A city parks department wants a self-driving mower for its sports pitches and golf course. Its crews can no longer mow by day between bookings. It needs a robotic lawn mower that steers by GPS and lidar, without a buried wire, and comes with a charging dock. The machine works alone near players and walkers, passes through the pitch gates and under the spectator rails, and parks on existing concrete slabs. Crews lift its tail by hand and service it on site. It is bought by public tender, so every figure below will be measured at acceptance.

The maker builds grounds-care machines in small batches. Large hard tooling is out of reach at this volume, and its sheet folding machine cannot reach into deep, narrow channels.

| Need | Target or limit |
|---|---|
| Volume | 200 a year |
| Cutting width | at least 650 mm |
| Cutting height | 25 to 90 mm, set by the machine |
| Speed | at least 0.9 m/s |
| Slope | 20°, climbing and standing |
| Uneven turf | 80 mm across the width, all wheels down |
| Work per charge | 8 h at 250 W average |
| Recharge | within 3 h |
| On-board supply | 51.2 V nominal, as the depot's test gear |
| Gate width | 1,200 mm |
| Mower length, height | 1,600 mm, 750 mm |
| Parking slab | 1.8 x 1.3 m |
| Mass | mower 140 kg, with dock 220 kg |
| Weather | IP64 |
| Lift at the tail | 700 N |
| Knock on one front wheel | 1,000 N, rearward |
| Push on the front | 250 N; must stop at 70 N or less |
| Root caught by a cutting unit | 620 N, rearward |
| Cutters at rest | within 2 s of stop, lift or tilt |
| Safety | EN 50636-2-107 |

# The design

**What the slope and the gate ask for**

At the 140 kg limit the mower weighs 1,373 N. On 20°, with rolling resistance taken as 0.08 of the load, it needs 1,373 x (0.342 + 0.075) = 573 N of push. This sizes the drive. The gate, the slab and a 650 mm cut size the plan.

**Two driven wheels and two casters**

A steered front axle with a 790 mm wheelbase and 45° of lock turns at a radius of about 0.8 m, so it cannot swing straight into the next strip. Two separately driven rear wheels turn the mower on the spot, with casters in front.

A rigid front axle would lift a wheel on uneven turf. Instead, a 40 mm square beam rocks 8.75° each way on a centre pin. Over the 730 mm between casters that gives 730 x sin 8.75° = 111 mm.

**Three small discs, not one large one**

A single 650 mm disc of the same thickness has (650/260)² = 6.25 times the mass of a 260 mm one. At equal tip speed it stores 6.25 times the energy, which must be stopped in 2 s. Three 260 mm circles, the side pair 470 mm apart, cut 730 mm and overlap by 25 mm. The middle disc runs 268 mm ahead, so in bends tighter than about 6 m the overlap is lost on one side. The mower works in straight strips, but the buyer must still say whether uncut slivers in bends may stay.

Each disc carries six free-swinging blades of hardened stainless steel and is driven directly at 3,000 rpm, 41 m/s at the tip. The motors give 0.75 N m rated.

**Wheel drive**

With lugs, the tyre's radius is 206 mm. The climb needs 573 x 0.206 / 2 = 59 N m a wheel. A 1.4 N m motor through a 50:1 planetary reducer at 92% gives 64 N m, and 2,400 rpm gives 1.04 m/s.

A direct hub motor would need a brake of 48 N m at the wheel to stand on the slope. Behind the reducer about 1 N m is enough, and a bought 2 N m spring-applied brake fits.

The 25 mm C45 wheel shaft runs in two 6205 bearings. If one rear wheel took the whole side pull on the slope, 470 N at the ground, that pull alone would give the shaft 470 x 206 / 1,534 = 63 MPa in its full section at the outer bearing, and somewhat more at the keyway, where fatigue is still to be worked out.

**A deck that rises 80 mm and stays level**

Four parallel 200 mm links carry the deck from 20 to 100 mm of cut. A self-locking 1,500 N actuator lifts it. The deck is estimated at 19 kg, and the actuator's slant raises the need to about 310 N at the bottom and 330 N at the top. It uses 47 of its 50 mm stroke. Its pin pushes in a slot, so the deck can ride up over a bump.

A root stops one side unit with the drives' rated pull, 2 x 64 / 0.206 = 620 N, taken at the motor's lower end, 181 mm below the 5 mm carrier plate. That twists the wing with 112 N m. A welded box on each wing takes it, at 112,000 / (2 x 91 x 29 x 3) = 7 MPa in shear.

The same root puts about 620 x (0.5 + 235/175) x 296/90 = 3.8 kN into one lower link. The link sees 34 MPa beside its hole, but its pin is held at one end only: 3,800 N x 5.75 mm bends its M8 thread with about 820 MPa before preload. It must be thicker or held at both ends.

**The frame takes the knocks, the hull keeps the water out**

The frame is welded from 30 x 30 x 3 mm S235 tube. Under it hangs a formed ABS tub, and over it lies a formed ASA shell. A steel injection mould for a cover 1.4 m long makes no sense at 200 a year. Forming needs only one tool side, with draft and generous radii.

1,000 N on one caster, at its axle, loads the centre pin with 365 N m sideways and 167 N m in pitch, 401 N m together. Its 28 mm root, drilled for M10, sees 401,000 / 2,120 = 189 MPa. Even trebled by the sharp shoulder, this stays below the yield of heat-treated 42CrMo4, about 750 MPa. The stem sees 65 MPa from the knock alone, and yields at about 345 MPa.

The caster forks are too deep for the folding machine, so each is welded from two halves.

**Touching things gently**

The bumper rides on two sprung sliders with 20 mm of travel, and a switch opens at half travel. Each spring then pushes with about 26.5 N, so a central touch trips at 53 N and a touch at the tip at less.

The remaining 10 mm cannot stop the mower from 1 m/s, as that takes 50 m/s². Lidar and camera therefore slow it to 0.2 m/s near anything, which needs 2 m/s².

**Seeing the sky and the field**

Two antennas stand 644 mm apart, so a 10 mm position error turns the heading by 0.9°. Their caps and the sensor tower end within about 1 mm of each other, near 665 mm, and hardly shade each other. The lidar leans 15° forward in front of the tower's column, which hides roughly 60° behind it. The mower backs out of its dock into that blind sector, so before release it must get a low contact strip behind the rear wheels, wired into the stop line, and back out at no more than 0.1 m/s, as it cannot see what to slow down for. The strip's force and stopping distance are still to be worked out, and it takes some of the 205 mm of spare length.

**Power, stopping and the dock**

The 40 Ah pack holds 2,048 Wh. Five identical driver boards serve two wheels and three discs, so there is one spare to stock. The stop button opens the contactor and a hard-wired line that shorts all five motors and drops both brakes, whatever the processors do.

The dock charges at 20 A through sprung bronze contacts. They press sideways on two pins by 5 mm, give or take 3 mm. Coils would have to pass about 1.2 kW across a gap that changes with each docking. The contacts stay dead until a magnet on the mower closes a switch.

**How 200 a year shapes the pieces**

- Brackets, forks, the bumper and most of the dock's sheet are laser cut, and folded where needed, with bends the machine can reach.
- Motor and bearing housings are turned, and both seats of each motor housing are cut in one set-up.
- Rims, discs, hub caps and antenna caps are moulded, as their moulds are far smaller than one for the shell.
- The tower is investment cast, because it joins tilted and hollow shapes.
- Motors, reducers, brakes, bearings, actuator, battery, lidar and receiver are bought.

**Cables, assembly and service**

Cutter leads run up inside the motor cans, with a loop for the deck's travel. Fabric bellows close the belly round each can. The shell's nine leads end at a socket panel that a hand reaches through the hatch.

The frame is welded first, then the drives are lowered in and the battery tray is screwed over them. The tub comes from below. Deck, wheels, cutters, front axle, electronics and shell follow. The plugs, the battery and the hatch come last. The 240 x 370 mm battery lifts out through a 274 x 404 mm opening. The brakes' hand releases lie beneath it, so freeing a dead mower means undoing ten hatch screws and two battery screws, and lifting 18 kg.

**Check against the brief**

Met (limits in brackets):
- cut 730 mm wide (650), 20 to 100 mm high (25 to 90)
- 1.04 m/s (0.9)
- uneven turf 111 mm, or 86 mm with both casters swung in (80)
- supply 51.2 V
- width at most 1,058 mm with both casters swung out (1,200)
- length 1,395 mm without the rear strip (1,600), height 665 mm (750)
- dock, with the mower parked on it, 1.57 x 1.12 m (1.8 x 1.3)
- mass 122 kg (140), with dock an estimated 199 kg (220), leaving 21 kg for a larger battery, the rear strip and the mains charger, of which the mower itself may gain 18 kg

Missed:
- touch force: 53 N before slider friction, but about 77 N at full travel, which a stop from 0.2 m/s at 2 m/s² uses up. Before release, springs of 1.2 mm wire instead of 1.3 must bring this to 77 x (1.2/1.3)⁴ = 56 N, at the cost of more false stops in tall grass, and the speed near things must fall to 0.1 m/s, where braking takes 2.5 mm and leaves 7.5 mm for the delay of switch and brakes

To be tested:
- tail lift: 700 x 356 / 4 = 62 N m gives 79 MPa in the handle, but its screws and the rear plate take up to 700 x 70 = 49 N m at one leg, and their stresses must be calculated
- slope: at 122 kg the climb takes 51 of the 64 N m a wheel; grip on wet grass is unknown, and the rear wheels' load, least when standing nose down, must be worked out first
- 8 h: 2,048 / 250 = 8.2 h leaves almost no reserve; a pack that has lost 3% falls short, so a larger one must be fitted
- recharge: 2 h at full current for 40 Ah, plus the taper; the larger pack will take longer, and must still stay within 3 h
- slider friction and stopping distance, with the softer springs
- force and stopping distance of the rear strip
- 250 N push, with the sliders at their stops
- caster knock: centre pin and stem hold, but fork, welds and nylon wheel are unproved and need their own sums
- root: the stronger link pins, and each wing between its box and the motor, not yet calculated
- cutter stop, estimated at 1.6 s
- IP64 and EN 50636-2-107

The volume of 200 a year is not costed. Quotes must show that it suits these processes, above all for the 370 mm rim's mould.

Weak spots still open: sharp inside corners in the rim, caster hub and antenna pod. They need radii before the moulds are made.

Raw edges on some sheet pieces, where paint will be thin, can also cut a hand at service. They must be rounded before painting, which adds a work step.

None of the changes that this text still demands is in the model yet: it still has the springs of 1.3 mm wire, the weak link pins, the sharp corners and the raw edges, and lacks the larger battery, the rear strip and the lower speed near things.

design.py (build123d, millimetres) builds the pieces and their assembly, and ends with product, the parts list, where each made piece names the folder of its shop programs. Its other words: bodies: what moves as one, the first standing still; joins: how the copies of a body hold; joints: a tree, each at 0 in the pose drawn; stops: copies that meet at the end of a range; loops: pins that close a linkage; couples: gears, screws, belts and cables; rolls: how it runs on the floor; springs: their two ends; cables: drawn only; order: each copy with the way it comes from, and how far; show: about six seconds of the product at work; along: threaded on before the wire is fixed; slings: cloth or cord fast to two bodies; yearly: how many are made in a year; spec: the ratings, loads, sizes and flows of such a product; drives: what moves each axis. Part 1 of 5:

FILE: design.py
"""The mower is drawn level, nose toward -x, with the origin on the ground under its rear axle."""
import math
from copy import deepcopy
from functools import cache
from itertools import accumulate, pairwise

from build123d import *


SIDES = (-1, 1)  # left, right
LOW = (Align.CENTER, Align.CENTER, Align.MIN)
HIGH = (Align.CENTER, Align.CENTER, Align.MAX)
PITCH = {3: 0.5, 4: 0.7, 5: 0.8, 6: 1, 8: 1.25, 10: 1.5, 12: 1.75}


def circle(d, count, first=0):
    return [(d / 2 * math.cos(a), d / 2 * math.sin(a)) for a in (math.radians(first + 360 * k / count) for k in range(count))]


def on(at, up, x=None):
    """The place at a point, with z along up."""
    return Plane(at, x_dir=x, z_dir=up).location


def outline(*corners):
    """A closed outline from corners (r, z) or (r, z, chamfer)."""
    points = []
    for before, corner, after in zip(corners[-1:] + corners[:-1], corners, corners[1:] + corners[:1]):
        if len(corner) == 2:
            points.append(corner)
        else:
            for other in (before, after):
                f = corner[2] / math.dist(corner[:2], other[:2])
                points.append(tuple(round(c + (o - c) * f, 3) for c, o in zip(corner[:2], other[:2])))
    return points


def rounded(*corners):
    """A face from corners (x, y) or (x, y, radius)."""
    runs = []
    for before, corner, after in zip(corners[-1:] + corners[:-1], corners, corners[1:] + corners[:1]):
        p, r = Vector(*corner[:2]), corner[2] if len(corner) > 2 else 0
        a, b = ((Vector(*other[:2]) - p).normalized() for other in (before, after))
        half = math.acos(a.dot(b)) / 2
        runs.append([p + a * (r / math.tan(half)), p + (a + b).normalized() * (r / math.sin(half) - r), p + b * (r / math.tan(half))] if r else [p])
    edges = [Edge.make_three_point_arc(*run) for run in runs if len(run) == 3]
    edges += [Edge.make_line(a[-1], b[0]) for a, b in zip(runs, runs[1:] + runs[:1]) if (a[-1] - b[0]).length > 1e-6]
    face = Face(Wire.combine(edges)[0])
    return face if face.normal_at().Z > 0 else -face


def both_sides(*half):
    """Corners for y >= 0, and their mirror images."""
    return (*half, *((c[0], -c[1], *c[2:]) for c in reversed(half) if c[1]))


def turned(corners):
    """The solid of an outline (r, z) about z."""
    with BuildPart() as part:
        with BuildSketch(Plane.XZ):
            add(rounded(*corners))
        revolve(axis=Axis.Z)
    return part.part


def ring(outer, inner, z0, z1):
    return turned([(inner / 2, z0), (outer / 2, z0), (outer / 2, z1), (inner / 2, z1)])


def tapped(d, depth):
    """A blind tapped hole, down from z = 0, with its drilled run-out."""
    core = round((d - PITCH[d]) * 10 + 0.01) / 20
    return turned([(0, 0), (d / 2, 0), (d / 2, -depth), (core, -depth), (core, -depth - 3 * PITCH[d]), (0, -depth - 3 * PITCH[d] - 0.6 * core)])


def pilot_hole(d, depth):
    return turned([(0, 0), (d / 2, 0), (d / 2, -depth), (0, -depth - 0.3 * d)])


def tapped_end(d, depth, z, way):
    """The same as corners of a turned outline, from the mouth at z inward along way."""
    core = round((d - PITCH[d]) * 10 + 0.01) / 20
    return [(d / 2, z), (d / 2, z + way * depth), (core, z + way * depth), (core, z + way * (depth + 3 * PITCH[d])), (0, round(z + way * (depth + 3 * PITCH[d] + 0.6 * core), 3))]


def band(t, *corners):
    """The section of bent sheet along a middle line; a corner (x, y) is bent at radius t, (x, y, radius) at that inside radius."""
    points, sides = [Vector(*c[:2]) for c in corners], []
    ways = [(b - a).normalized() for a, b in zip(points, points[1:])]
    for side in SIDES:
        row = []
        for k, (p, c) in enumerate(zip(points, corners)):
            u, v = ways[max(k - 1, 0)], ways[min(k, len(ways) - 1)]
            q = p + Vector(-u.Y - v.Y, u.X + v.X) * (side * t / 2 / (1 + u.dot(v)))
            row.append((q.X, q.Y, 0 if u is v else (c[2] if len(c) > 2 else t) + t * (u.cross(v).Z * side < 0)))
        sides.append(row)
    return rounded(*sides[0], *reversed(sides[1]))


def flange(a, b, up, out, t, corners, angle=90, radius=None):
    """A bend and its leg, from the edge a to b of a sheet's underside: the sheet lies toward up, and the bend sets off along out and folds toward up.
    The leg's corners (x, y, z) or (x, y, z, radius) run from b's end round to a's, and are laid onto the leg's plane."""
    a, b, up, out = Vector(a), Vector(b), Vector(up).normalized(), Vector(out).normalized()
    hinge = Axis(a + up * ((radius or t) + t), out.cross(up))
    bend = Solid.revolve(Face(Wire.make_polygon([a, b, b + up * t, a + up * t])), angle, hinge)
    root = Edge.make_line(a, b).rotate(hinge, angle)
    plane = Plane(root @ 0, x_dir=root % 0, z_dir=up.rotate(Axis((0, 0, 0), hinge.direction), angle))
    laid = [(p.X, p.Y, *c[3:]) for c in corners for p in [plane.to_local_coords(Vector(*c[:3]))]]
    return [bend, Solid.extrude(plane * rounded((0, 0), (root.length, 0), *laid), plane.z_dir * t)]


def plate(face, t, holes=(), windows=(), plane=Plane.XY):
    """Flat stock, t thick over its plane, with round holes (diameter, centres) and windows."""
    with BuildPart() as part:
        with BuildSketch(plane):
            add(face)
            for d, centres in holes:
                with Locations(*centres):
                    Circle(d / 2, mode=Mode.SUBTRACT)
            for window in windows:
                add(window, mode=Mode.SUBTRACT)
        extrude(amount=t)
    return part.part


def window(x0, x1, y0, y1, r=15):
    return rounded((x0, y0, r), (x1, y0, r), (x1, y1, r), (x0, y1, r))


def block(x0, x1, y0, y1, z0, z1):
    return Solid.make_box(x1 - x0, y1 - y0, z1 - z0, Plane((x0, y0, z0)))


def rod(d, start, way, length):
    return Solid.make_cylinder(d / 2, length, Plane(start, z_dir=way))


def built(adds, cuts=()):
    """A piece from the solids that it is made of, less its holes and pockets."""
    with BuildPart() as part:
        add(list(adds))
        if cuts:
            add(list(cuts), mode=Mode.SUBTRACT)
    return part.part


UP, DOWN, AHEAD, BACK = (0, 0, 1), (0, 0, -1), (-1, 0, 0), (1, 0, 0)
FROM_FRONT = Plane((0, 0, 0), x_dir=(0, 1, 0), z_dir=(1, 0, 0))  # sketches in (y, z), thickness toward +x
FROM_SIDE = Plane.XZ  # sketches in (x, z), thickness toward -y

# ---------------------------------------------------------------- standard parts
KEY_SIZE = {3: 2.5, 4: 3, 5: 4, 6: 5, 8: 6, 10: 8}


def hexagon(across, z0, z1):
    return Solid.extrude(Face(Wire.make_polygon([(x, y, z0) for x, y in circle(across / math.cos(math.pi / 6), 6)])), (0, 0, z1 - z0))


def shank(d, length):
    return [(d / 2, -length + 0.12 * d), (0.38 * d, -length), (0, -length)]


def cross_recess(d, top):
    return [block(-a, a, -b, b, top - 0.4 * d, top + 1) for a, b in ((0.5 * d, 0.1 * d), (0.1 * d, 0.5 * d))]


@cache
def make_cap_screw(d, length):  # ISO 4762
    r = {3: 5.5, 4: 7, 5: 8.5, 6: 10, 8: 13, 10: 16}[d] / 2
    return built([turned(outline((0, d), (r, d, d / 12), (r, 0), (d / 2, 0), *shank(d, length)))], [hexagon(KEY_SIZE[d], 0.45 * d, d)])


@cache
def make_set_screw(d, length):  # ISO 4026
    return built([turned([(0, 0), (d / 2, 0), *shank(d, length)])], [hexagon(d / 2, -d, 0)])


@cache
def make_button_screw(d, length):  # ISO 7380
    r, k = {4: 7.6, 5: 9.5, 6: 10.5, 8: 14}[d] / 2, 0.55 * d
    return built([turned([(0, k), (0.55 * r, k, 0.4 * r), (r, 0.25 * k), (r, 0), (d / 2, 0), *shank(d, length)])], [hexagon(0.62 * d, 0.25 * k, k)])


@cache
def make_countersunk_screw(d, length):  # ISO 10642
    return built([turned([(0, 0), (1.12 * d, 0), (d / 2, -0.62 * d), *shank(d, length)])], [hexagon(0.6 * d, -0.4 * d, 0)])


@cache
def make_pan_screw(d, length, tapping=False):  # ISO 7045, or with a point for plastics
    r, k = (0.94 * d, 0.83 * d) if tapping else {3: (2.8, 2.4), 4: (4, 3.1)}[d]
    tip = [(d / 2, 0.8 * d - length), (0.1 * d, -length), (0, -length)] if tapping else shank(d, length)
    return built([turned([(0, k), (r, k, k / 2), (r, 0), (d / 2, 0), *tip])], cross_recess(d, k))


@cache
def make_shoulder_screw(d, length):  # ISO 7379
    m, thread, head, k, key = {6: (5, 9.5, 10, 4.5, 3), 10: (8, 13, 16, 7, 5)}[d]
    r = d / 2 - 0.02
    return built([turned([(0, length + k), (head / 2, length + k), (head / 2, length), (r, length), (r, 0), (m / 2, 0), *shank(m, thread)])], [hexagon(key, length + k / 2, length + k)])


@cache
def make_threaded_rod(d, length):
    return built([rod(d, (0, 0, 0), DOWN, length)])


@cache
def make_lock_nut(d):  # ISO 10511
    across = {4: 7, 5: 8, 6: 10, 12: 18}[d]
    return built([hexagon(across, 0, 0.9 * d), rod(0.9 * across, (0, 0, 0), UP, 1.2 * d)], [rod(d, (0, 0, 0), UP, 2 * d)])


@cache
def make_ring(outer, inner, height):  # washers and standoffs
    return ring(outer, inner, 0, height)


TAG_T, SPRING_WASHERS = 1, {4: (9, 4.3, 1), 6: (14, 6.4, 1.5)}  # DIN 6796, drawn pressed flat
CLINCH = {4: (5.4, 7.9, 2), 5: (6.4, 8.7, 2), 6: (8.7, 11, 4)}  # shank, body, height


@cache
def make_clinch_nut(d):
    stem, body, height = CLINCH[d]
    return turned([(d / 2, -0.9), (stem / 2, -0.9), (stem / 2, 0), (body / 2, 0), (body / 2, height), (d / 2, height)])


def make_blind_nut():  # M5, self-clinching, with a closed end
    return turned([(2.5, -0.9), (CLINCH[5][0] / 2, -0.9), (CLINCH[5][0] / 2, 0), (4, 0), (4, 11.2), (0, 11.2), (0, 9), (2.5, 9)])


INSERT_HOLE = 5.6


@cache
def make_insert():  # M4, drawn at the size of its hole, without the knurl of 6.3
    return ring(INSERT_HOLE, 4, -8, 0)


BEARINGS = {6001: (12, 28, 8), 6002: (15, 32, 9), 6005: (25, 47, 12), 6205: (25, 52, 15)}
# What a bearing's seat has on its radius. Each bearing is pressed by one ring only: on its shaft (k6) and free in its housing (H7), or the other way round (g6, N7).
K6, H7, G6, N7 = 0.005, 0.01, -0.015, -0.01
PRELOAD_GAP = 1.2  # between a motor's floating bearing and its shoulder


@cache
def make_bearing(number, outer):
    d, big, width = BEARINGS[number]
    race, mid, ball = (d + 0.32 * (big - d)) / 2 + 0.05 * outer, width / 2, width / 4 - 0.05 * outer
    edge, floor = big / 2 if outer else d / 2, race - width / 8
    return turned([(edge, 0), (race, 0), (race, mid - ball), (floor, mid - ball / 2), (floor, mid + ball / 2), (race, mid + ball), (race, width), (edge, width)])


@cache
def make_wave_washer():  # three waves, 3 high when free; drawn 0.2 into the shoulder that it presses on
    t, rise = 0.3, PRELOAD_GAP + 0.2
    wave = lambda d: Edge.make_spline([(x, y, (rise - t) * (1 + math.cos(k * math.pi / 6)) / 2) for k, (x, y) in enumerate(circle(d, 36))], periodic=True)
    return built([Solid.extrude(Face.make_surface_from_curves(wave(26.5), wave(31)), (0, 0, t))])


@cache
def make_ring_tag(d, outer, barrel):  # crimped on a lead, which leaves along x
    neck = outer / 2 + 3
    return built([rod(outer, (0, 0, 0), UP, TAG_T), block(0, neck + 1, -barrel / 3, barrel / 3, 0, TAG_T), rod(barrel, (neck, 0, barrel / 2), BACK, 9)], [rod(d + 0.4, (0, 0, 0), UP, TAG_T)])


@cache
def make_bush(d, outer, length, collar, t):
    return turned([(d / 2 + 0.03, t), (collar / 2, t), (collar / 2, 0), (outer / 2, 0), (outer / 2, t - length), (d / 2 + 0.03, t - length)])


@cache
def make_circlip(d, groove):  # DIN 471
    return built([ring(groove + 5.6, groove, 0, 1.2)], [block(-2, 2, -d, 0, 0, 2)])


@cache
def make_key(width, height, length):  # DIN 6885 A, lying along z with its underside on x = 0
    return plate(SlotOverall(length, width, rotation=90), height, plane=FROM_FRONT)


def keyway(d, width, depth, length, z):
    return Pos(d / 2 - depth, 0, z) * make_key(width, 2 * depth, length)


RIVET_NUTS = {5: (7, 10, 4, 14.5, 9), 6: (9, 9.9, 0.6, 13.9, 7.4)}  # hole, head, head's height, length under it, start of the thread


@cache
def make_rivet_nut(d):  # drawn without the bulge that setting raises behind the wall
    hole, head, k, length, neck = RIVET_NUTS[d]
    return turned([(0.58 * d, k), (head / 2, k), (head / 2, 0), (hole / 2, 0), (hole / 2, -length), (d / 2, -length), (d / 2, -neck), (0.58 * d, -neck)])


GLANDS = {20: (24, 14.4), 25: (30, 19)}  # across the flats, and the insert's diameter


@cache
def make_gland(thread, d=20):  # pitch 1.5; its insert has a hole for each cable, and is drawn with one bore
    across, bore = GLANDS[d]
    body = turned([(0, 24), (across / 2 - 0.5, 24, 4), (across / 2 - 0.5, 0), (d / 2, 0), (d / 2, -thread), (0, -thread)])
    return built([hexagon(across, 0, 5), hexagon(across, 8, 18), body], [rod(bore, (0, 0, 24), DOWN, 24 + thread)])


def make_cable_seal(hole, t, cables):
    """A push-in grommet that is closed but for a hole (d, x, y) for each cable, and is squeezed by a tenth or more all round."""
    r, barb = (hole / 2 + 0.8, 1) if hole > 15 else (hole / 2 + 0.6, 0.3)
    body = turned([(0, 2), (r + 2.5, 2, 1), (r + 2.5, 0), (r, 0), (r, -t), (r + barb, -t), (r + barb, -t - 0.6), (r - 0.5, -t - 2), (0, -t - 2)])
    return built([body], [rod(d, (x, y, 2), DOWN, t + 4) for d, x, y in cables])


# Frameless motors: outside, stack, length over the windings, stator bore, rotor bore, bare rim.
WHEEL_MOTOR, CUTTER_MOTOR = (85, 13, 24, 63, 51, 2.2), (70, 10, 20, 51, 40, 2)
SLOTS, POLES, AIR_GAP = 18, 20, 0.6


def slot_bars(motor, z0, z1, play):
    outer, _, _, bore, _, rim = motor
    return [block(bore / 2 + 1.2 + play, outer / 2 - rim - 2 - play, play - bore / 22, bore / 22 - play, z0, z1).rotate(Axis.Z, 360 * k / SLOTS) for k in range(SLOTS)]


@cache
def make_stator(motor):
    return built([ring(motor[0], motor[3], 0, motor[1])], slot_bars(motor, 0, motor[1], 0))


@cache
def make_windings(motor):
    outer, stack, length, bore, _, rim = motor
    head = (length - stack) / 2
    return built([ring(outer - 2 * rim - 1, bore + 1, -head, 0), ring(outer - 2 * rim - 1, bore + 1, stack, stack + head), *slot_bars(motor, 0, stack, 0.1)])


@cache
def make_rotor(motor):
    outer, stack = motor[3] - 2 * AIR_GAP, motor[1]
    return built([ring(outer, motor[4], 0, stack)], [block(outer / 2 - 2, outer, -0.6, 0.6, 0, stack).rotate(Axis.Z, 360 * k / POLES) for k in range(POLES)])


# ---------------------------------------------------------------- shell
SHELL_T, SKIRT_DRAFT, SKIRT_FOOT = 6.5, 3, 120
DECK_Z, KNEE_X, KNEE_HALF, NOSE_SLOPE = 488, -338, 110, 0.11  # flat rear deck, and the blend into the falling nose
# Round the right half, nose to tail: the skirt's top (x, y), the crest where the shoulder meets the top (x, y), the shoulder's height.
SHOULDER = [
    (-1095, 0, -1040, 0, 62), (-1094, 45, -1038, 38, 62), (-1083, 88, -1030, 70, 58), (-1045, 112, -1010, 84, 46),
    (-990, 126, -968, 98, 38), (-920, 164, -902, 138, 34), (-856, 228, -836, 206, 32), (-782, 308, -760, 286, 32),
    (-710, 376, -690, 353, 32), (-630, 437, -613, 409, 32), (-544, 472, -535, 438, 32), (-447, 486, -445, 447, 32),
    (-347, 474, -355, 431, 35), (-271, 450, -284, 403, 40), (-200, 426, -213, 371, 46), (-125, 406, -131, 347, 52),
    (-40, 398, -42, 336, 54), (50, 395, 48, 332, 54), (130, 390, 121, 327, 54), (195, 368, 175, 313, 54),
    (241, 322, 212, 282, 54), (263, 255, 232, 232, 54), (269, 170, 238, 160, 54), (270, 85, 239, 80, 54), (270, 0, 239, 0, 54)]
# The lower edge as seen from the side (x, z): nose, caster arch, skirt, wheel arch, tail.
HEM = [(-1110, 338), (-983, 340), (-888, 337), (-795, 324), (-750, 307), (-704, 274), (-658, 225), (-612, 174), (-566, 146), (-510, 138),
       (-429, 138), (-359, 143), (-312, 161), (-266, 204), (-225, 261), (-186, 317), (-152, 361), (-108, 403), (-62, 427), (0, 437), (100, 439), (290, 440)]
# The raised cheeks (x, inner y, crest y, outer y, height) and the mound under the tower (x, half width, height).
CHEEK = ((-815, 0, 40, 90, 0), (-780, 50, 112, 192, 7), (-700, 122, 186, 288, 16), (-600, 158, 220, 362, 21), (-480, 178, 238, 398, 22),
         (-380, 186, 246, 388, 20), (-300, 188, 244, 345, 14), (-230, 190, 232, 290, 6), (-185, 195, 220, 250, 0))
MOUND = ((-790, 70, 0), (-740, 115, 12), (-690, 140, 21), (-620, 158, 18), (-540, 172, 11), (-440, 180, 5), (-320, 185, 0))
TOWER_X, TOWER_Z, TOWER_BOLTS, TOWER_DUCT = -646, 478, [(x, y) for x in (16, 103) for y in (-38, 38)], (66, 0)
ANTENNA_AT, ANTENNA_Z, ANTENNA_PCD = (-332, 322), 503, 32
STOP_AT, STOP_Z = (-660, -272), 474
RAIN_AT, RAIN_Z = (-605, -300), 473
KEYPAD_AT, KEYPAD_Z, KEYPAD_SIZE, KEYPAD_LEAN = (-485, -320), 487.5, (124, 84), (10.5, -7)
HATCH_X, HATCH_SIZE, HATCH_R, HATCH_SEAM, HATCH_LEDGE = 25, (330, 460), 62, 1.5, 28
SHELL_SCREWS = [(220, 0)] + [(x, s * y) for x, y in [(-856, 77), (-798, 210), (-720, 301), (-594, 393), (-440, 419), (-287, 381), (-171, 282), (-15, 263), (136, 263), (220, 152)] for s in SIDES]
HATCH_SCREWS = [(HATCH_X + a * 151, y) for a in SIDES for y in (-154, 0, 154)] + [(HATCH_X + a * 66, s * 216) for a in SIDES for s in SIDES]


def deck_line(x):
    """Height and slope of the shell's screw land at x."""
    run = min(max(KNEE_X + KNEE_HALF - x, 0), 2 * KNEE_HALF)
    return DECK_Z - NOSE_SLOPE * (run ** 2 / (4 * KNEE_HALF) + max(KNEE_X - KNEE_HALF - x, 0)), NOSE_SLOPE * run / (2 * KNEE_HALF)


def ease(t):
    t = min(max(t, 0), 1)
    return t * t * (3 - 2 * t)


@cache
def row_at(rows, x):
    """A table's row at x, blended over 60 mm so that the surface has no kinks."""
    def straight(x):
        x = min(max(x, rows[0][0]), rows[-1][0])
        a, b = next((a, b) for a, b in zip(rows, rows[1:]) if x <= b[0])
        return [u + (v - u) * (x - a[0]) / (b[0] - a[0]) for u, v in zip(a[1:], b[1:])]
    return [sum(column) / 7 for column in zip(*(straight(x + d) for d in range(-30, 31, 10)))]


def crown(x, y):
    """Height of the shell's top."""
    def rise(x, y):
        (inner, crest, outer, cheek), (half, mound) = row_at(CHEEK, x), row_at(MOUND, x)
        return cheek * ease((y - inner) / (crest - inner)) * ease((outer - y) / (0.62 * (outer - crest))) + mound * ease((half - y) / (half - 45))
    return deck_line(x)[0] + sum(weight * rise(x + step, abs(y)) for step, weight in ((-18, 1), (-6, 2), (6, 2), (18, 1))) / 6


def flank(inset):
    """Skirt and shoulder, lofted through rings round the mower."""
    half = [(x, -y, cx, -cy, h) for x, y, cx, cy, h in SHOULDER]
    stations = half + [(x, -y, cx, -cy, h) for x, y, cx, cy, h in half[-2:0:-1]]
    count, last = len(stations), math.radians(76)
    def point(k, turn):
        x, y, cx, cy, h = stations[k % count]
        f, low = (1 - math.cos(turn)) / (1 - math.cos(last)), 1 - math.sin(turn) / math.sin(last)
        px, py = x + (cx - x) * f, y + (cy - y) * f
        return Vector(px, py, deck_line(px)[0] - h * low)
    def normal(k, turn):
        a, b, c = (point(k + d, turn) for d in (-1, 0, 1))
        along = (b - a) * ((c - b).length / (b - a).length) + (c - b) * ((b - a).length / (c - b).length)
        return along.cross(point(k, turn + 0.01) - point(k, turn - 0.01)).normalized()
    steps = [0, *accumulate((point(k + 1, 0.7) - point(k, 0.7)).length for k in range(count))]
    ring = lambda points: Wire([Edge.make_spline(points, periodic=True, parameters=steps)])
    turns = [math.radians(a) for a in range(4, 95, 10)]
    rings = [[point(k, t) - normal(k, t) * inset + Vector(0, 0, 20 * max(t - last, 0) ** 2) for k in range(count)] for t in turns]
    foot = [Vector(p.X, p.Y, SKIRT_FOOT - 20) + Vector(normal(k, 0).X, normal(k, 0).Y, 0) * (p.Z - SKIRT_FOOT + 20) * math.tan(math.radians(SKIRT_DRAFT)) for k, p in enumerate(rings[0])]
    return Shell([*Shell.make_loft([ring(foot), ring(rings[0])], ruled=True).faces(), *Shell.make_loft([ring(r) for r in rings]).faces()])


def top_block(inset):
    """All that lies under the shell's top: one loft through cross-sections, in four panels."""
    def section(x):
        def under(y):
            dx, dy = crown(x + 0.5, y) - crown(x - 0.5, y), crown(x, y + 0.5) - crown(x, y - 0.5)
            return Vector(x, y, crown(x, y) - inset * math.sqrt(1 + dx * dx + dy * dy))
        points = [under(y) for y in range(-540, 541, 18)]
        corners = [points[-1], Vector(x, 540, SKIRT_FOOT), Vector(x, -540, SKIRT_FOOT), points[0]]
        return Wire([Edge.make_spline(points, parameters=list(range(len(points)))), *(Edge.make_line(a, b) for a, b in zip(corners, corners[1:]))])
    whole = Solid.make_loft([section(x) for x in range(-1130, 321, 25)])
    first, *panels = (deepcopy(whole) & block(a, b, -530, 530, SKIRT_FOOT + 2, 600) for a, b in pairwise((-1120, -690, -460, -190, 310)))
    return first.fuse(*panels)


KEYPAD_PLACE = Pos(*KEYPAD_AT, KEYPAD_Z) * Rot(*KEYPAD_LEAN, 0)
ANTENNAS = [(ANTENNA_AT[0], s * ANTENNA_AT[1]) for s in SIDES]
# Flat seats in the top: place, size and corner radius
SEATS = [(Pos(TOWER_X + 21, 0, TOWER_Z), (204, 112), 18), (KEYPAD_PLACE, [v + 4 for v in KEYPAD_SIZE], 28), (Pos(*STOP_AT, STOP_Z), (36, 36), 18),
         (Pos(*RAIN_AT, RAIN_Z), (29, 29), 14.5), *((Pos(x, y, ANTENNA_Z), (62, 62), 31) for x, y in ANTENNAS)]
BEAD, RUN_OUT, SEAT_RINGS = 0.8, 12, 12


@cache
def seat_spokes(number):
    """The lines along which a seat blends into the top: over a slight bead, and on under the surface."""
    place, size, radius = SEATS[number]
    w, h = (v / 2 for v in size)
    edge = (Wire.make_circle(w) if w == radius else window(-w, w, -h, h, radius).outer_wire()).moved(place)
    up, count, spokes = place.z_axis.direction, max(round(edge.length / 7), 28), []
    level = lambda p: p.Z - (p - place.position).dot(up) / up.Z
    for k in range(count):
        p, along = edge @ (k / count), edge % (k / count)
        out = Vector(along.Y, -along.X).normalized()
        near = p + out * 12
        reach = 7 * math.sqrt(math.hypot(crown(near.X, near.Y) - level(near), 3))
        runs = [(reach + RUN_OUT) * n / SEAT_RINGS for n in range(SEAT_RINGS + 1)]
        spokes.append([Vector(q.X, q.Y, level(q) + (crown(q.X, q.Y) + BEAD - level(q)) * ease(run / reach) - 3 * BEAD * (max(run - reach, 0) / RUN_OUT) ** 2) for run in runs for q in [p + out * run]]
                      + [p + out * reach])
    return up, spokes


def seat(number, inset):
    """The room that a seat takes out of the top, and the body that fills it."""
    up, spokes = seat_spokes(number)
    ring = lambda points: Wire([Edge.make_spline(points, periodic=True, parameters=list(range(len(points) + 1)))])
    def point(k, n):
        outward, along = spokes[k][min(n + 1, SEAT_RINGS)] - spokes[k][n - 1], spokes[(k + 1) % len(spokes)][n] - spokes[k - 1][n]
        return spokes[k][n] - (outward.cross(along).normalized() if n else up) * inset
    rings = [[point(k, n) for k in range(len(spokes))] for n in range(SEAT_RINGS + 1)]
    foot = ring([Vector(p.X, p.Y, 400) for p in rings[-1]])
    faces = [Face(ring(rings[0])), *Shell.make_loft([ring(r) for r in rings]).faces(), *Shell.make_loft([ring(rings[-1]), foot], ruled=True).faces(), Face(foot)]
    return Solid.extrude(Face(ring([Vector(spoke[-1].X, spoke[-1].Y, 420) for spoke in spokes])), (0, 0, 120)), Solid(Shell(faces))


@cache
def shell_body(inset):
    """The shell's outer shape, or with inset the room inside it, which is also the forming tool."""
    core = next(s for s in top_block(inset).split(flank(inset), keep=Keep.ALL) if s.is_inside((-400, 0, 300)))
    rooms, seats = zip(*(seat(number, inset) for number in range(len(SEATS))))
    return core.cut(*rooms).fuse(*seats)


def skin(outer, inner, end):
    """The wall between two bodies that share their lowest (end 0) or highest (end -1) plane."""
    a, b = (list(body.faces().sort_by(Axis.Z)) for body in (outer, inner))
    rim = Face(a.pop(end).outer_wire(), [b.pop(end).outer_wire()])
    return Solid(Shell([*a, *b, rim]))


def hatch_outline(grow):
    return RectangleRounded(HATCH_SIZE[0] + 2 * grow, HATCH_SIZE[1] + 2 * grow, HATCH_R + grow, mode=Mode.PRIVATE)


SHELL_HOLES = [
    (4.5, [(x + u, y + v, ANTENNA_Z) for x, y in ANTENNAS for u, v in circle(ANTENNA_PCD, 3)]),
    (5.5, [(TOWER_X + x, y, TOWER_Z) for x, y in TOWER_BOLTS]),
    (6.5, [(x, y, deck_line(x)[0]) for x, y in SHELL_SCREWS]),
    (12.5, [(*RAIN_AT, RAIN_Z), (*KEYPAD_AT, KEYPAD_Z), *((x, y, ANTENNA_Z) for x, y in ANTENNAS)]),
    (22.3, [(*STOP_AT, STOP_Z), (TOWER_X + TOWER_DUCT[0], 0, TOWER_Z)])]  # 22.3: panel hole of IEC 60947-5-1


def make_shell():
    with BuildPart() as shell:
        add(skin(shell_body(0), shell_body(SHELL_T), 0))
        with BuildSketch(Plane((HATCH_X, 0, DECK_Z + 1))):
            add(hatch_outline(HATCH_SEAM))
        extrude(amount=-SHELL_T - 2, mode=Mode.SUBTRACT)
        add([Pos(x, y, z - 2) * Solid.make_cylinder(d / 2, 16, Plane((0, 0, -9))) for d, spots in SHELL_HOLES for x, y, z in spots], mode=Mode.SUBTRACT)
        with BuildSketch(Plane.XZ):
            with BuildLine():
                Spline(*HEM)
                Polyline(HEM[-1], (HEM[-1][0], 0), (HEM[0][0], 0), HEM[0])
            make_face()
        extrude(amount=600, both=True, mode=Mode.SUBTRACT)
    return shell.part


HATCH_T, LEDGE_T, LEDGE_Z = 5, 3, DECK_Z - SHELL_T
HATCH_HOLES = [(x - HATCH_X, y) for x, y in HATCH_SCREWS]


def make_hatch():
    with BuildPart() as hatch:
        with BuildSketch():
            add(hatch_outline(0))
        extrude(amount=-HATCH_T)
        with Locations(*HATCH_HOLES):
            CounterSinkHole(2.75, 5.6, HATCH_T, 90)
    return hatch.part


def make_hatch_frame():  # bonded under the shell's opening
    return plate(hatch_outline(14), LEDGE_T, [(CLINCH[5][0], HATCH_HOLES)], [hatch_outline(-HATCH_LEDGE)])


def make_hatch_gasket():  # 2 thick, squeezed to 1.5
    return plate(hatch_outline(-2), 2, [(7, HATCH_HOLES)], [hatch_outline(1 - HATCH_LEDGE)])


# ---------------------------------------------------------------- sensor tower, antennas and controls
TOWER_WALL, BOWL_Z, CAP_Z, CAP_D = 3, 112, 129, 216
GASKET_T, GASKET_GAP = 1, 0.8  # flat rubber under the feet and the caps, free and squeezed
TOWER_FOOT, LIDAR_PLUG = both_sides((-75, 30, 4), (-56, 52, 8), (117, 52, 12)), (16, 15, 72)  # the plug's diameter, height and end
COLUMN = [(0, 4, 115, 50), (20, 13, 111, 46.6), (40, 19, 107, 44.6), (60, 21, 104, 44), (80, 17.5, 100.5, 45), (100, 7, 94.5, 48.2), (BOWL_Z + 4, -6, 91, 52.4)]  # z, front, back, half width
CAP_SCREWS = [(x, y) for x in (-25, 25) for y in (-84, 84)]
LIDAR, LIDAR_HOLES = Pos(-36, 0, 14) * Rot(0, -15, 0), [(x, y) for x in (-18, 18) for y in (-24, 24)]
CAMERA_AT, CAMERA_EARS, LENS_D, LENS_PORT, LIDAR_PORT = (-72, 0, 104), 22, 12, 15, 22
CAMERA_FOOT = CAMERA_AT[2] - 8


def lofted(rows, radius, ruled=False):
    """A column through rounded sections (z, front, back, half width)."""
    with BuildPart() as part:
        for z, front, back, half in rows:
            with BuildSketch(Plane.XY.offset(z)):
                add(window(front, back, -half, half, radius))
        loft(ruled=ruled)
    return part.part


def camera_box(inset):
    with BuildPart() as part:
        for z, front, half in ((91 + inset, -80, 46), (BOWL_Z + 6, -84, 58)):
            with BuildSketch(Plane.XY.offset(z)):
                add(window(front + inset, 36 - inset, inset - half, half - inset, 6 - inset))
        loft()
    return part.part


def tower_cores():
    """The tower's inside: what draws out upward, and what draws out downward."""
    w = TOWER_WALL
    rows = [(z, front + w, back - w, half - w) for z, front, back, half in COLUMN]
    upper = lofted([(z, front, rows[-1][2] - (rows[-1][0] - z) / 40, half) for z, front, _, half in [*rows[3:], (CAP_Z, *rows[-1][1:])]], 13, True).fuse(
        camera_box(w), turned([(0, BOWL_Z + w), (93, BOWL_Z + w), (102, BOWL_Z + 8), (104, CAP_Z), (0, CAP_Z)]))
    upper -= [*(rod(7, (CAMERA_AT[0] + 6, s * CAMERA_EARS, CAMERA_FOOT), DOWN, 4) for s in SIDES), *(rod(10, (x, y, BOWL_Z), UP, CAP_Z - BOWL_Z) for x, y in CAP_SCREWS)]
    upper += [rod(4.5, (x, y, BOWL_Z), UP, CAP_Z - BOWL_Z) for x, y in CAP_SCREWS]
    lower = lofted(rows[:4], 13, True) + lofted([(60, 50, 100.5, 40.5), (80, 52, 97.5, 40), (108, 54, 90.5, 39)], 13, True) - [rod(10, (x, y, 0), UP, 60) for x, y in TOWER_BOLTS]
    return upper, lower + (LIDAR * block(-60, 70, -40, 40, -40, -4) & block(-60, 24, -29, 29, 0, 30))


def tower_casting():
    upper, lower = tower_cores()
    with BuildPart() as tower:
        add(lofted(COLUMN, 16))
        add(camera_box(0))
        add(turned([(0, BOWL_Z), (94, BOWL_Z), (105, BOWL_Z + 6), (107.5, CAP_Z), (0, CAP_Z)]))
        add(plate(rounded(*TOWER_FOOT), 4))
        add(LIDAR * block(-32, 60, -32, 32, -30, 0) & block(-80, 24, -40, 40, 0, 40))  # the lidar's seat
        for core in (upper, lower):
            add(core, mode=Mode.SUBTRACT)
    return tower.part


def tower_ports():
    """Holes for the camera's lens and the lidar's plug: start, way, diameter and depth."""
    return [(Vector(CAMERA_AT) + (-16, 0, 0), Vector(BACK), LENS_PORT, 12), ((LIDAR * Pos(38, 0, LIDAR_PLUG[1])).position, LIDAR.x_axis.direction, LIDAR_PORT, 36)]


def make_tower():
    return built([tower_casting()], [*(on((x, y, 0), DOWN) * tapped(5, 12) for x, y in TOWER_BOLTS), *(rod(d, at, way, depth) for at, way, d, depth in tower_ports()),
                                     *(rod(3, (CAMERA_AT[0] + 6, s * CAMERA_EARS, CAMERA_FOOT), DOWN, 5) for s in SIDES), *(LIDAR * rod(3.4, (x, y, 0), DOWN, 4) for x, y in LIDAR_HOLES)])


def peg(d, at, z0, z1, draft=0.6):
    """A round post or pin that is d across at z0 and tapers toward z1."""
    return Pos(*at) * turned([(0, z0), (d / 2, z0), (d / 2 - abs(z1 - z0) * math.tan(math.radians(draft)), z1), (0, z1)])


def dome(r, rim, rise, inset=0):
    """A drafted rim under a basket-handle crown."""
    slant = math.hypot(r, rise)
    small, large = (slant * (slant - r + rise) / (2 * r), slant * (slant + r - rise) / (2 * rise))
    joint = Vector(r - small, rim) + Vector(r - small, large - rise).normalized() * (small - inset)
    with BuildPart() as part:
        with BuildSketch(Plane.XZ):
            with BuildLine():
                RadiusArc((0, rim + rise - inset), joint, large - inset)
                RadiusArc(joint, (r - inset, rim), small - inset)
                Polyline((r - inset, rim), (r - inset + rim / 60, 0), (0, 0), (0, rim + rise - inset))
            make_face()
        revolve(axis=Axis.Z)
    return part.part


def cap(size, wall, screws, pilot):
    """A hollow dome with cored posts for tapping screws."""
    with BuildPart() as part:
        add(dome(*size))
        add(dome(*size, wall), mode=Mode.SUBTRACT)
        add([peg(2.2 * pilot, at, 0, size[1] + size[2], -0.6) & dome(*size, wall / 2) for at in screws])
        add([peg(pilot, at, 0, size[1] + size[2]) & dome(*size, wall + 0.5) for at in screws], mode=Mode.SUBTRACT)
    return part.part


def make_tower_cap():
    return cap((CAP_D / 2, 10, 45), 3, CAP_SCREWS, 3.4)


def make_tower_gasket():
    return plate(rounded(*TOWER_FOOT), GASKET_T, [(6, TOWER_BOLTS), (32, [TOWER_DUCT])])


def cap_gasket(outer, inner, screws, post):
    """A ring under a cap's rim, with a tab under each of its posts."""
    with BuildSketch() as face:
        Circle(outer / 2)
        Circle(inner / 2, mode=Mode.SUBTRACT)
        for x, y in screws:
            with Locations(Rot(0, 0, math.degrees(math.atan2(y, x)))):
                add(window(math.hypot(x, y) - post / 2, outer / 2 - 1, -post / 2, post / 2, 3))
    return plate(face.sketch, GASKET_T, [(post - 6, screws)])


def make_tower_cap_gasket():
    return cap_gasket(CAP_D - 1, CAP_D - 14, CAP_SCREWS, 11)


def make_port_seal(inner, port, length):  # a rubber sleeve, squeezed between the lidar's plug or the camera's lens and its port
    r = port / 2 + (port - inner) / 10
    return turned([(inner / 2 - 0.15, 0), (r, 0), (r, length - 1), (port / 2 - 0.4, length), (inner / 2 - 0.15, length)])


def make_lidar():  # 65 x 65 x 60, four M3 on 48 x 36
    fins = [block(x, x + 3.4, s * 29.5 - 3.5, s * 29.5 + 3.5, 3, 34) for x in range(-26, 25, 7) for s in SIDES]
    return built([plate(window(-32.5, 32.5, -32.5, 32.5, 4), 29), turned([(0, 29), (27, 29), (24, 38), (0, 38)]), rod(LIDAR_PLUG[0], (30, 0, LIDAR_PLUG[1]), BACK, LIDAR_PLUG[2] - 30)],
                 [*fins, block(-33, -31, -22, 22, 8, 22), *(on((x, y, 0), DOWN) * tapped(3, 5) for x, y in LIDAR_HOLES)])


def make_lidar_dome():
    return turned([(0, 38), (22, 38), (22, 60, 21.9), (0, 60)])


def make_camera():
    return built([block(0, 14, -15, 15, -8, 8), block(1, 11, -27, 27, -8, -5), rod(LENS_D, (0, 0, 0), AHEAD, 10)], [rod(3.4, (6, s * CAMERA_EARS, -8), UP, 3) for s in SIDES])


def make_radio_aerial():  # blade aerials for 4G and Wi-Fi
    return built([plate(window(-20, 25, -7, 7, 2), 2), block(-18, 23, -2, 2, 2, 36)])


POST_FOOT, POST_H, POD_TOP, POD_D, POD_SEAT, POD_SCREWS = 9, 41, 120, 148, 106, circle(120, 3, 60)
ANTENNA_POST = outline((9, -POST_FOOT), (30, -POST_FOOT, 0.5), (30, 0, 2), (25, 0), (25, POST_H, 0.5), (9, POST_H))


def make_antenna_post():
    return built([turned(ANTENNA_POST)], [rod(4.5, (x, y, -POST_FOOT), UP, POST_FOOT + POST_H) for x, y in circle(ANTENNA_PCD, 3)])


def make_mast_gasket():
    return plate(Circle(29.5), GASKET_T, [(18, [(0, 0)]), (5, circle(ANTENNA_PCD, 3))])


def blister(inset):
    """The swelling on the pod's back, over the lead's bend."""
    side = plate(offset(rounded((10, 44), (34, 50, 12), (56, 76, 40), (58, 106 + 4 * inset), (10, 106 + 4 * inset)), -inset), 40, plane=FROM_SIDE.offset(-20))
    return side & plate(rounded((inset - 12, 40), (12 - inset, 40), (14 - inset, 120), (inset - 14, 120)), 60, plane=FROM_FRONT.offset(14))


def pod_pins():
    """Holes of the pod that the mould's pins form from below."""
    return [peg(14, (0, 0), POST_H, POST_H + 3), *(rod(INSERT_HOLE, (x, y, POST_H), UP, 9) for x, y in circle(ANTENNA_PCD, 3)),
            *(peg(7.8, at, 100, POD_TOP - 3) + rod(3.8, (*at, POD_TOP - 3), UP, 3) for at in POD_SCREWS)]


def pod_light():
    return block(-13, 13, -POD_D / 2, 1.6 - POD_D / 2, POD_TOP - 3, POD_TOP)


def make_antenna_pod():
    wall = [(26, POST_H), (30, POST_H + 7, 8), (33, 92, 14), (72, 111, 6), (POD_D / 2, POD_TOP - 2), (POD_D / 2, POD_TOP)]
    inner = [(24.2, POST_H + 3), (27, POST_H + 7.9, 5), (30.1, 93.9, 17), (69.4, 113.1, 3), (POD_D / 2 - 3, POD_TOP)]
    with BuildPart() as pod:
        add(turned([(0, POST_H), *wall, (0, POD_TOP)]))
        add(blister(0))
        add(turned([(0, POST_H + 3), *inner, (0, POD_TOP)]), mode=Mode.SUBTRACT)
        add(turned([(43, 98.6), (45.4, 99.7), (45.2, POD_SEAT), (43.2, POD_SEAT)]))  # the antenna's seat
        add(blister(3), mode=Mode.SUBTRACT)
        add([peg(10, at, POST_H + 1, POST_H + 9) for at in circle(ANTENNA_PCD, 3)])
        add([peg(12, at, 100, POD_TOP) & turned([(0, POST_H), *wall, (0, POD_TOP)]) for at in POD_SCREWS])
        add([*pod_pins(), pod_light()], mode=Mode.SUBTRACT)
    return pod.part


def make_antenna_cap():
    return cap((POD_D / 2, 8, 23), 2.5, POD_SCREWS, 2.8)


def make_antenna_cap_gasket():
    return cap_gasket(POD_D - 1, POD_D - 12, POD_SCREWS, 10)


def make_gnss_antenna():
    return turned([(0, 0), (47, 0), (47, 12, 3), (36, 24, 6), (0, 24)])


def make_keypad():
    keys = [(x - 40, y) for x, y in circle(24, 4, 45)] + [(x, -24) for x in (-14, 4, 22)] + [(x, y) for x in (22, 32, 42) for y in (4, 20)]
    w, h = (v / 2 for v in KEYPAD_SIZE)
    return built([plate(window(-w, w, -h, h, 26), 2), *(rod(8, (x, y, 2), UP, 0.6) for x, y in keys)], [block(-22, 10, -4, 24, 1, 2)])


def make_keypad_display():
    return built([block(-22, 10, -4, 24, 1, 2.2)])


def make_stop_body():  # 22 mm unibody emergency stop
    return built([turned([(0, 3), (8.05, 3), (8.05, 11), (12, 11), (14.7, 6), (14.7, 0), (11, 0), (11, -16), (0, -16)]), block(-7.5, 7.5, -7.5, 7.5, -34, -16)])


def make_stop_head():
    return turned([(0, 8), (8, 8), (8, 16.5), (12, 17), (16, 24), (16, 29, 3), (0, 30)])


def make_panel_nut(d, across):
    return built([hexagon(across, -6, 0)], [rod(d, (0, 0, 0), DOWN, 6)])


def make_rain_sensor():
    return built([turned([(0, 2), (9, 2), (12, 4), (13.5, 4), (13.5, 0), (6, 0), (6, -16), (0, -16)]), *(rod(3.5, (x, 0, 2), UP, 3) for x in (-4.5, 4.5))])


# ---------------------------------------------------------------- tub
TUB_T, TUB_DRAFT, TUB_FILLET, FLANGE_FILLET, BELLY_Z, SUMP_Z, SUMP_X = 5.5, 1.5, 20, 15, 183.5, 140, -72
TUB_NOSE, TUB_TAIL, TUB_SIDE, TUB_SHEET = -832, 196, 241, (-895, 255, -452, 452)
TUB_PLAN = both_sides((TUB_NOSE, 180, 26), (-760, 200, 130), (-622, 372, 150), (-325, 372, 90), (-268, TUB_SIDE, 55), (TUB_TAIL, TUB_SIDE, 26))
FLANGE_PLAN = both_sides((-874, 158, 30), (-620, 416, 200), (-385, 445, 240), (-140, 322, 200), (233, 296, 90))
FLANGE_DROP = SHELL_T + RIVET_NUTS[5][2]  # the shell lies on the heads of the rivet nuts
AXLE_Z, RAIL_Y, OUTRIGGER_Y, OUTRIGGER_END = 206, 108, (186, 205), 17
CUTTERS, CAN_D = [(-699, 0), (-431, -235), (-431, 235)], 90
CROSS_X, OUTRIGGER_X = (-434, -237, -135), (-710, -237)
TUB_SCREWS = [(CROSS_X[0], 0)] + [(x, s * y) for x, y in ((-792, RAIL_Y), *zip(OUTRIGGER_X, OUTRIGGER_Y), (CROSS_X[2], OUTRIGGER_Y[1])) for s in SIDES]
PIVOT_Z, STOP_PIN, NOSE_ROD, HANDLE = 246, (125, 244), (32, 352.5), (178, 329)
TAIL_SENSOR_AT, TAIL_FLAPS = (160, 120), [(s * 35, 219) for s in SIDES]  # in the sump's floor (x, y), and on the tail (y, z)
NOSE_GROMMETS, VENT_AT, SOUNDER_AT, DRAIN_AT = [(-23, 383), (0, 310)], (-68, 302), (68, 302), (90, 0)
NOSE_HOLES = [(38, [(0, PIVOT_Z)]), (30, [(s * STOP_PIN[0], STOP_PIN[1]) for s in SIDES]), (18, [(s * NOSE_ROD[0], NOSE_ROD[1]) for s in SIDES]), (20, NOSE_GROMMETS)]
TUB_AXLE_HOLE, TUB_CAN_HOLE, SEAL_PITCH = 100, 104, 6
FRONT_LEADS = [(a * SEAL_PITCH / 2, b * SEAL_PITCH / 2) for a in SIDES for b in SIDES]  # of the bumper's and the casters' sensors
DUCT_CABLES = [(6, -3.5, 0), (4, 3, -3), (1.5, 1.5, 4), (1.5, 4.5, 2)]  # lidar, camera and aerials: d, x, y


def land(x, y, drop=0):
    """The place on the shell's screw land at (x, y), or drop under it."""
    z, slope = deck_line(x)
    return Pos(x, y, z) * Rot(0, -math.degrees(math.atan(slope)), 0) * Pos(0, 0, -drop)


def under_land(drop, reach=470):
    """All that lies more than drop under the screw land."""
    a, b, c, d, e = (land(x, 0, drop).position for x in (-920, KNEE_X - KNEE_HALF, KNEE_X, KNEE_X + KNEE_HALF, 280))
    with BuildPart() as part:
        with BuildSketch(Plane.XZ):
            with BuildLine():
                ThreePointArc((b.X, b.Z), (c.X, c.Z), (d.X, d.Z))
                Polyline((d.X, d.Z), (e.X, e.Z), (e.X, 0), (a.X, 0), (a.X, a.Z), (b.X, b.Z))
            make_face()
        extrude(amount=reach, both=True)
    return part.part

def tub_body(inset):
    """The tub's outer shape with all that lies over its flange, or with inset the room inside it, which is also the forming tool."""
    with BuildPart() as part:
        with BuildSketch(Plane.XY.offset(SUMP_Z - 10)):
            add(rounded(*TUB_PLAN))
            offset(amount=(SUMP_Z - 10 - BELLY_Z) * math.tan(math.radians(TUB_DRAFT)) - inset)
        extrude(amount=DECK_Z + 15 - SUMP_Z, taper=-TUB_DRAFT)
        with BuildSketch(Plane.XZ):  # the belly steps down into the sump
            add(offset(rounded((-900, BELLY_Z), (SUMP_X - 32, BELLY_Z, 30), (SUMP_X + 8, SUMP_Z, 50), (260, SUMP_Z), (260, 600), (-900, 600)), -inset))
        extrude(amount=500, both=True, mode=Mode.INTERSECT)
        fillet(Shell(part.faces().filter_by(lambda f: f.normal_at().Z < -0.3)).edges().filter_by(lambda e: not (e.geom_type == GeomType.LINE and abs(e.center().Y) < 1 and -800 < e.center().X < 150)), TUB_FILLET - inset)
        add(block(*TUB_SHEET, 380, DECK_Z + 20) - under_land(FLANGE_DROP + TUB_T - inset))
        fillet(root_edges(part.part, inset), FLANGE_FILLET - TUB_T + inset)
    return part.part


def root_edges(body, inset):
    """Where the walls meet the flange."""
    on_land = lambda p: abs(land(p.X, 0, FLANGE_DROP + TUB_T - inset).position.Z - p.Z) < 0.5 and TUB_SHEET[0] + 1 < p.X < TUB_SHEET[1] - 1 and abs(p.Y) < 400
    return body.edges().filter_by(lambda e: on_land(e @ 0) and on_land(e @ 0.5) and on_land(e @ 1))


TUB_HOLES = [  # diameter, start outside the tub, way in, depth
    *((7, land(x, y).position, -land(x, y).z_axis.direction, FLANGE_DROP + TUB_T + 1) for x, y in SHELL_SCREWS), *((10.5, (x, y, BELLY_Z), UP, TUB_T) for x, y in TUB_SCREWS),
    *((TUB_CAN_HOLE, (x - 2, y, BELLY_Z), UP, TUB_T) for x, y in CUTTERS), (18.5, (*TAIL_SENSOR_AT, SUMP_Z), UP, TUB_T), (12.5, (*DRAIN_AT, SUMP_Z), UP, TUB_T),
    *((d, (TUB_NOSE - 12, y, z), BACK, 20) for d, spots in (*NOSE_HOLES, (13, [VENT_AT]), (23, [SOUNDER_AT])) for y, z in spots),
    *((d, (TUB_TAIL + 12, y, z), AHEAD, 20) for d, spots in ((22, [(s * HANDLE[0], HANDLE[1]) for s in SIDES]), (23, TAIL_FLAPS)) for y, z in spots),
    *((TUB_AXLE_HOLE, (0, s * (TUB_SIDE + 7), AXLE_Z), (0, -s, 0), 22) for s in SIDES)]


def make_tub():
    with BuildPart() as tub:
        add(tub_body(0))
        add(tub_body(TUB_T), mode=Mode.SUBTRACT)
        add(plate(rounded(*FLANGE_PLAN), DECK_Z), mode=Mode.INTERSECT)
        add([rod(*hole) for hole in TUB_HOLES], mode=Mode.SUBTRACT)
    return tub.part


def make_flange_tape():
    """Foam tape round the flange's edge, 6 thick and squeezed to 4, so that it takes up the formings' error. It is drawn half squeezed"""
    edge = rounded(*FLANGE_PLAN)
    return built([plate(offset(edge, -0.4), DECK_Z, windows=[offset(edge, -6.4)]) & under_land(FLANGE_DROP - 5)], [under_land(FLANGE_DROP)])


COLLAR_T, COLLAR_SQUEEZE, COLLAR_LAND = 8, 2, 10
COLLAR_DEPTH = TUB_T + COLLAR_T


def collar(pin):
    """Closed-cell foam inside the tub's wall, squeezed round what passes through"""
    return plate(Circle(pin / 2 + COLLAR_LAND), COLLAR_T, [(pin - 2 * COLLAR_SQUEEZE, [(0, 0)])])


def make_pivot_collar():
    return collar(36)


def make_stop_collar():
    return collar(28)


def make_rod_collar():
    return collar(16)


def make_handle_collar():
    return collar(HANDLE_D)


def make_vent():
    return turned([(0, 5), (8.5, 5, 1.5), (8.5, 0), (6, 0), (6, -12), (0, -12)])


def make_sounder():  # warns before the discs start
    return built([turned([(0, 8), (15, 8, 2), (15, 0), (11, 0), (11, -20), (0, -20)])], [rod(6, (0, 0, 8), DOWN, 3)])


def make_tail_flap():  # the main switch and the service socket, each behind its flap
    return built([plate(window(-29, 29, -28, 28, 3), 4), rod(22, (0, 0, 0), DOWN, 24)], [block(-29, -26, -8, 8, 0, 2)])


def make_tail_sensor():  # looks down beside the rear axle, and loses the ground's echo when the tail is lifted by 50
    return built([hexagon(24, -4, 0), rod(18, (0, 0, 0), UP, 40)], [rod(14, (0, 0, -4), UP, 0.5)])


def make_drain():  # a duckbill at the hull's lowest place: it lets water out, and none in
    r = 6.85
    beak = plate(rounded((-4.5, -TUB_T - 1), (-0.8, -TUB_T - 9), (0.8, -TUB_T - 9), (4.5, -TUB_T - 1)), 8, plane=FROM_SIDE.offset(-4))
    body = turned([(0, 1), (9, 1), (9, 0), (r, 0), (r, -TUB_T), (r + 0.3, -TUB_T), (r + 0.3, -TUB_T - 0.6), (r - 0.5, -TUB_T - 2), (0, -TUB_T - 2)])
    return built([body, beak], [rod(5, (0, 0, 1), DOWN, TUB_T + 4)])


def make_axle_seal():  # sits in the tub's wall; its long lip follows the axle housing 2.5 off centre
    r = TUB_AXLE_HOLE / 2
    return turned([(r - 2.7, 2), (r + 3.5, 2, 1), (r + 3.5, 0), (r + 0.4, 0), (r + 0.4, -TUB_T), (r + 1, -TUB_T), (r + 1, -TUB_T - 0.6), (r - 0.5, -TUB_T - 2), (r - 1.3, -TUB_T - 2), (r - 1.3, 0.5),
                   (r - 3.4, -5), (r - 4.4, -5)])


# ---------------------------------------------------------------- frame, all of it
TUBE, TUBE_WALL, PLATE_T = 30, 3, 5
FRAME_Z = BELLY_Z + TUB_T
FRAME_TOP, INSIDE_Y = FRAME_Z + TUBE, RAIL_Y - TUBE / 2
BULKHEAD_X, DRIVE_Y, REAR_X = -818, 223, 179
RAIL_SPAN = (BULKHEAD_X + PLATE_T, CROSS_X[2] - TUBE / 2)
OUTRIGGER_SPANS = [(RAIL_Y + TUBE / 2, y + OUTRIGGER_END) for y in OUTRIGGER_Y]
LINK_L, LINK_X, LINK_Z, LINK_T, LIFT = 200, -150, (290, 380), 8, 80
LINK_PIN, LINK_WASHER = 12, (20, 10.2, 1.5)
LINK_PLAY = (LINK_PIN - LINK_T - 1 - LINK_WASHER[2]) / 2  # each link floats this far either way on its pin, so the weldments may be 1.5 too wide or too narrow
LINK_Y, POST_TOP_Z = INSIDE_Y - LINK_PLAY - 1 - LINK_T, LINK_Z[1] + 20
LINK_REACH = math.sqrt(LINK_L ** 2 - (LIFT / 2) ** 2)
BOX_Z, LUG, PIVOT_BAR, SPIGOT_D = 365, (40, 25, 10), (25, 300, 45), 28
POST_T, POST_Y, BOX_POST_X = 10, INSIDE_Y + 5, -540
RAM_FOOT, RAM_HEAD, RAM_FORK, LUG_T = (CROSS_X[1], 242), (-380, 387), 21, 4
AXLE_PCD, PILOT_D, TRAY_Z, BATTERY, BATTERY_SCREW_Y, BATTERY_SEAT = 78, 60, 267, (240, 370, 160), 168, 51
GEARBOX_SCREWS = [(0, s * AXLE_PCD / 2) for s in SIDES]
BOX_LUGS = [(RAIL_SPAN[0] + LUG[0] / 2, s * 70) for s in SIDES]
TRAY_SCREWS = [(a * 95, s * (DRIVE_Y - LUG[0] / 2)) for a in SIDES for s in SIDES]


def square_tube(start, end, holes=(), size=TUBE):
    """Square tube along y, with holes (x, y) for rivet nuts in its lower wall."""
    with BuildPart() as tube:
        with BuildSketch(Plane.XZ.offset(-start)):
            RectangleRounded(size, size, TUBE_WALL + 1)
            RectangleRounded(size - 2 * TUBE_WALL, size - 2 * TUBE_WALL, 1, mode=Mode.SUBTRACT)
        extrude(amount=start - end)
        for x, y in holes:
            add(rod(RIVET_NUTS[6][0], (x, y, -size / 2), UP, TUBE_WALL), mode=Mode.SUBTRACT)
    return tube.part


def make_rail():
    return square_tube(*RAIL_SPAN, [(0, TUB_SCREWS[1][0])])


def make_cross_tube():  # in the rear one, the hole only lets the air out at welding
    return square_tube(-INSIDE_Y, INSIDE_Y, [(0, 0)])


def make_rear_tube():
    return square_tube(-DRIVE_Y, DRIVE_Y, [(0, s * OUTRIGGER_Y[1]) for s in SIDES])


def make_front_outrigger():
    return square_tube(*OUTRIGGER_SPANS[0], [(0, OUTRIGGER_Y[0])])


def make_rear_outrigger():
    return square_tube(*OUTRIGGER_SPANS[1], [(0, OUTRIGGER_Y[1])])


def make_lug():
    l, w, t = LUG
    return built([block(-l / 2, l / 2, -w / 2, w / 2, -t, 0)], [rod(5, (0, 0, 0), DOWN, t)])


def make_pivot_bar():  # leads a knock on one caster from the pivot pin and the stop pins into both rails
    (t, l, h), x = PIVOT_BAR, RAIL_SPAN[0]
    return built([block(x, x + t, -l / 2, l / 2, FRAME_TOP, FRAME_TOP + h)], [rod(SPIGOT_D, (x, 0, PIVOT_Z), BACK, t), *(rod(9, (x, y, z), BACK, t) for y, z in NOSE_HOLES[1][1])])


def make_box_post():
    return built([block(-10, 10, -POST_T / 2, POST_T / 2, FRAME_TOP, BOX_Z)], [Pos(0, 0, BOX_Z) * tapped(5, 12)])


def make_link_post():
    post = plate(window(-20, 20, FRAME_TOP, POST_TOP_Z, 0), POST_T, [(8, [(0, z) for z in LINK_Z])], plane=FROM_SIDE.offset(-POST_T / 2))
    return built([post], [Pos(PANEL_SCREW_X - LINK_X, 0, POST_TOP_Z) * tapped(5, 12)])


# The shell's leads end in plugs, which a hand puts into this panel through the hatch before the battery goes in.
PANEL_X, PANEL_SCREW_X, PANEL_T, PANEL_HALF = -142, -161, 3, 200
PANEL_SCREWS = [(PANEL_SCREW_X, s * POST_Y) for s in SIDES]
ROUND_SOCKETS = {"stop": -186, "rain": -161, "keypad": -136, "lidar": 186, "camera": 161}  # M12, each keyed differently; y
COAX_SOCKETS = {"left antenna": -113, "right antenna": 139, "left aerial": 125, "right aerial": 111}  # SMA
SOCKET_SIZES = {12: (17, 4, 10, 14), 6: (9, 2, 7, 9)}  # by its thread: flats and height of the collar, lengths over and under it


def make_socket_panel():
    holes = [(12.5, [(PANEL_X, y) for y in ROUND_SOCKETS.values()]), (6.5, [(PANEL_X, y) for y in COAX_SOCKETS.values()])]
    slots = [Pos(x, y) * SlotCenterToCenter(3, 5.5, rotation=90) for x, y in PANEL_SCREWS]
    return plate(window(PANEL_SCREW_X - 9, PANEL_X + 14, -PANEL_HALF, PANEL_HALF, 5), PANEL_T, holes, slots)


def make_panel_socket(d):
    across, collar, over, under = SOCKET_SIZES[d]
    return built([hexagon(across, 0, collar), rod(d, (0, 0, -under), UP, under + collar + over)])


def plug_lead(d):
    """Where the lead leaves an angled plug, from the middle of its socket's seat."""
    return Vector(-2.4 * d, 0, SOCKET_SIZES[d][1] + 2 * d)


def make_panel_plug(d):
    _, collar, over, _ = SOCKET_SIZES[d]
    end = plug_lead(d)
    return built([rod(d + 3, (0, 0, collar + 1), UP, end.Z + d / 2 - collar), rod(d, end, BACK, -end.X)], [rod(d, (0, 0, collar), UP, over + 0.5)])


def make_bulkhead():
    holes = [(SPIGOT_D + 1, [(0, PIVOT_Z)]), (9, NOSE_HOLES[1][1]), (6.6, NOSE_HOLES[2][1]), (24, NOSE_GROMMETS)]
    edge = rounded(*both_sides((FRAME_Z + 3, 150, 8), (280, 150, 20), (400, 90, 10)))
    return plate(edge.mirror(Plane((0, 0, 0), z_dir=(1, -1, 0))), PLATE_T, holes, [window(a, b, 280, 325, 12) for a, b in ((-100, -35), (35, 100))], FROM_FRONT)


def make_drive_plate():
    edge = rounded((RAIL_SPAN[1], FRAME_Z + 3), (-56, FRAME_Z + 3, 8), (-50, 152, 10), (REAR_X + PLATE_T, 152, 6), (REAR_X + PLATE_T, 380), (90, 380, 30), (-100, 300, 30), (RAIL_SPAN[1], 235))
    about = lambda spots: [(x, y + AXLE_Z) for x, y in spots]
    with BuildPart() as part:
        add(plate(edge, PLATE_T, [(PILOT_D + 0.2, about([(0, 0)])), (6.6, about(circle(AXLE_PCD, 6)))], [window(70, 155, 172, 250), window(60, 155, 295, 350)], FROM_SIDE))
        for x, z in about(GEARBOX_SCREWS):
            add(rod(5.5, (x, 0, z), (0, -1, 0), PLATE_T), mode=Mode.SUBTRACT)
    return part.part


def make_rear_plate():
    return plate(window(-DRIVE_Y, DRIVE_Y, 152, 380, 3), PLATE_T, [(9, [(s * HANDLE[0], HANDLE[1]) for s in SIDES])],
                 [window(-190, -15, 180, 285, 25), window(15, 190, 180, 285, 25), window(-140, 140, 310, 355, 20)], FROM_FRONT)
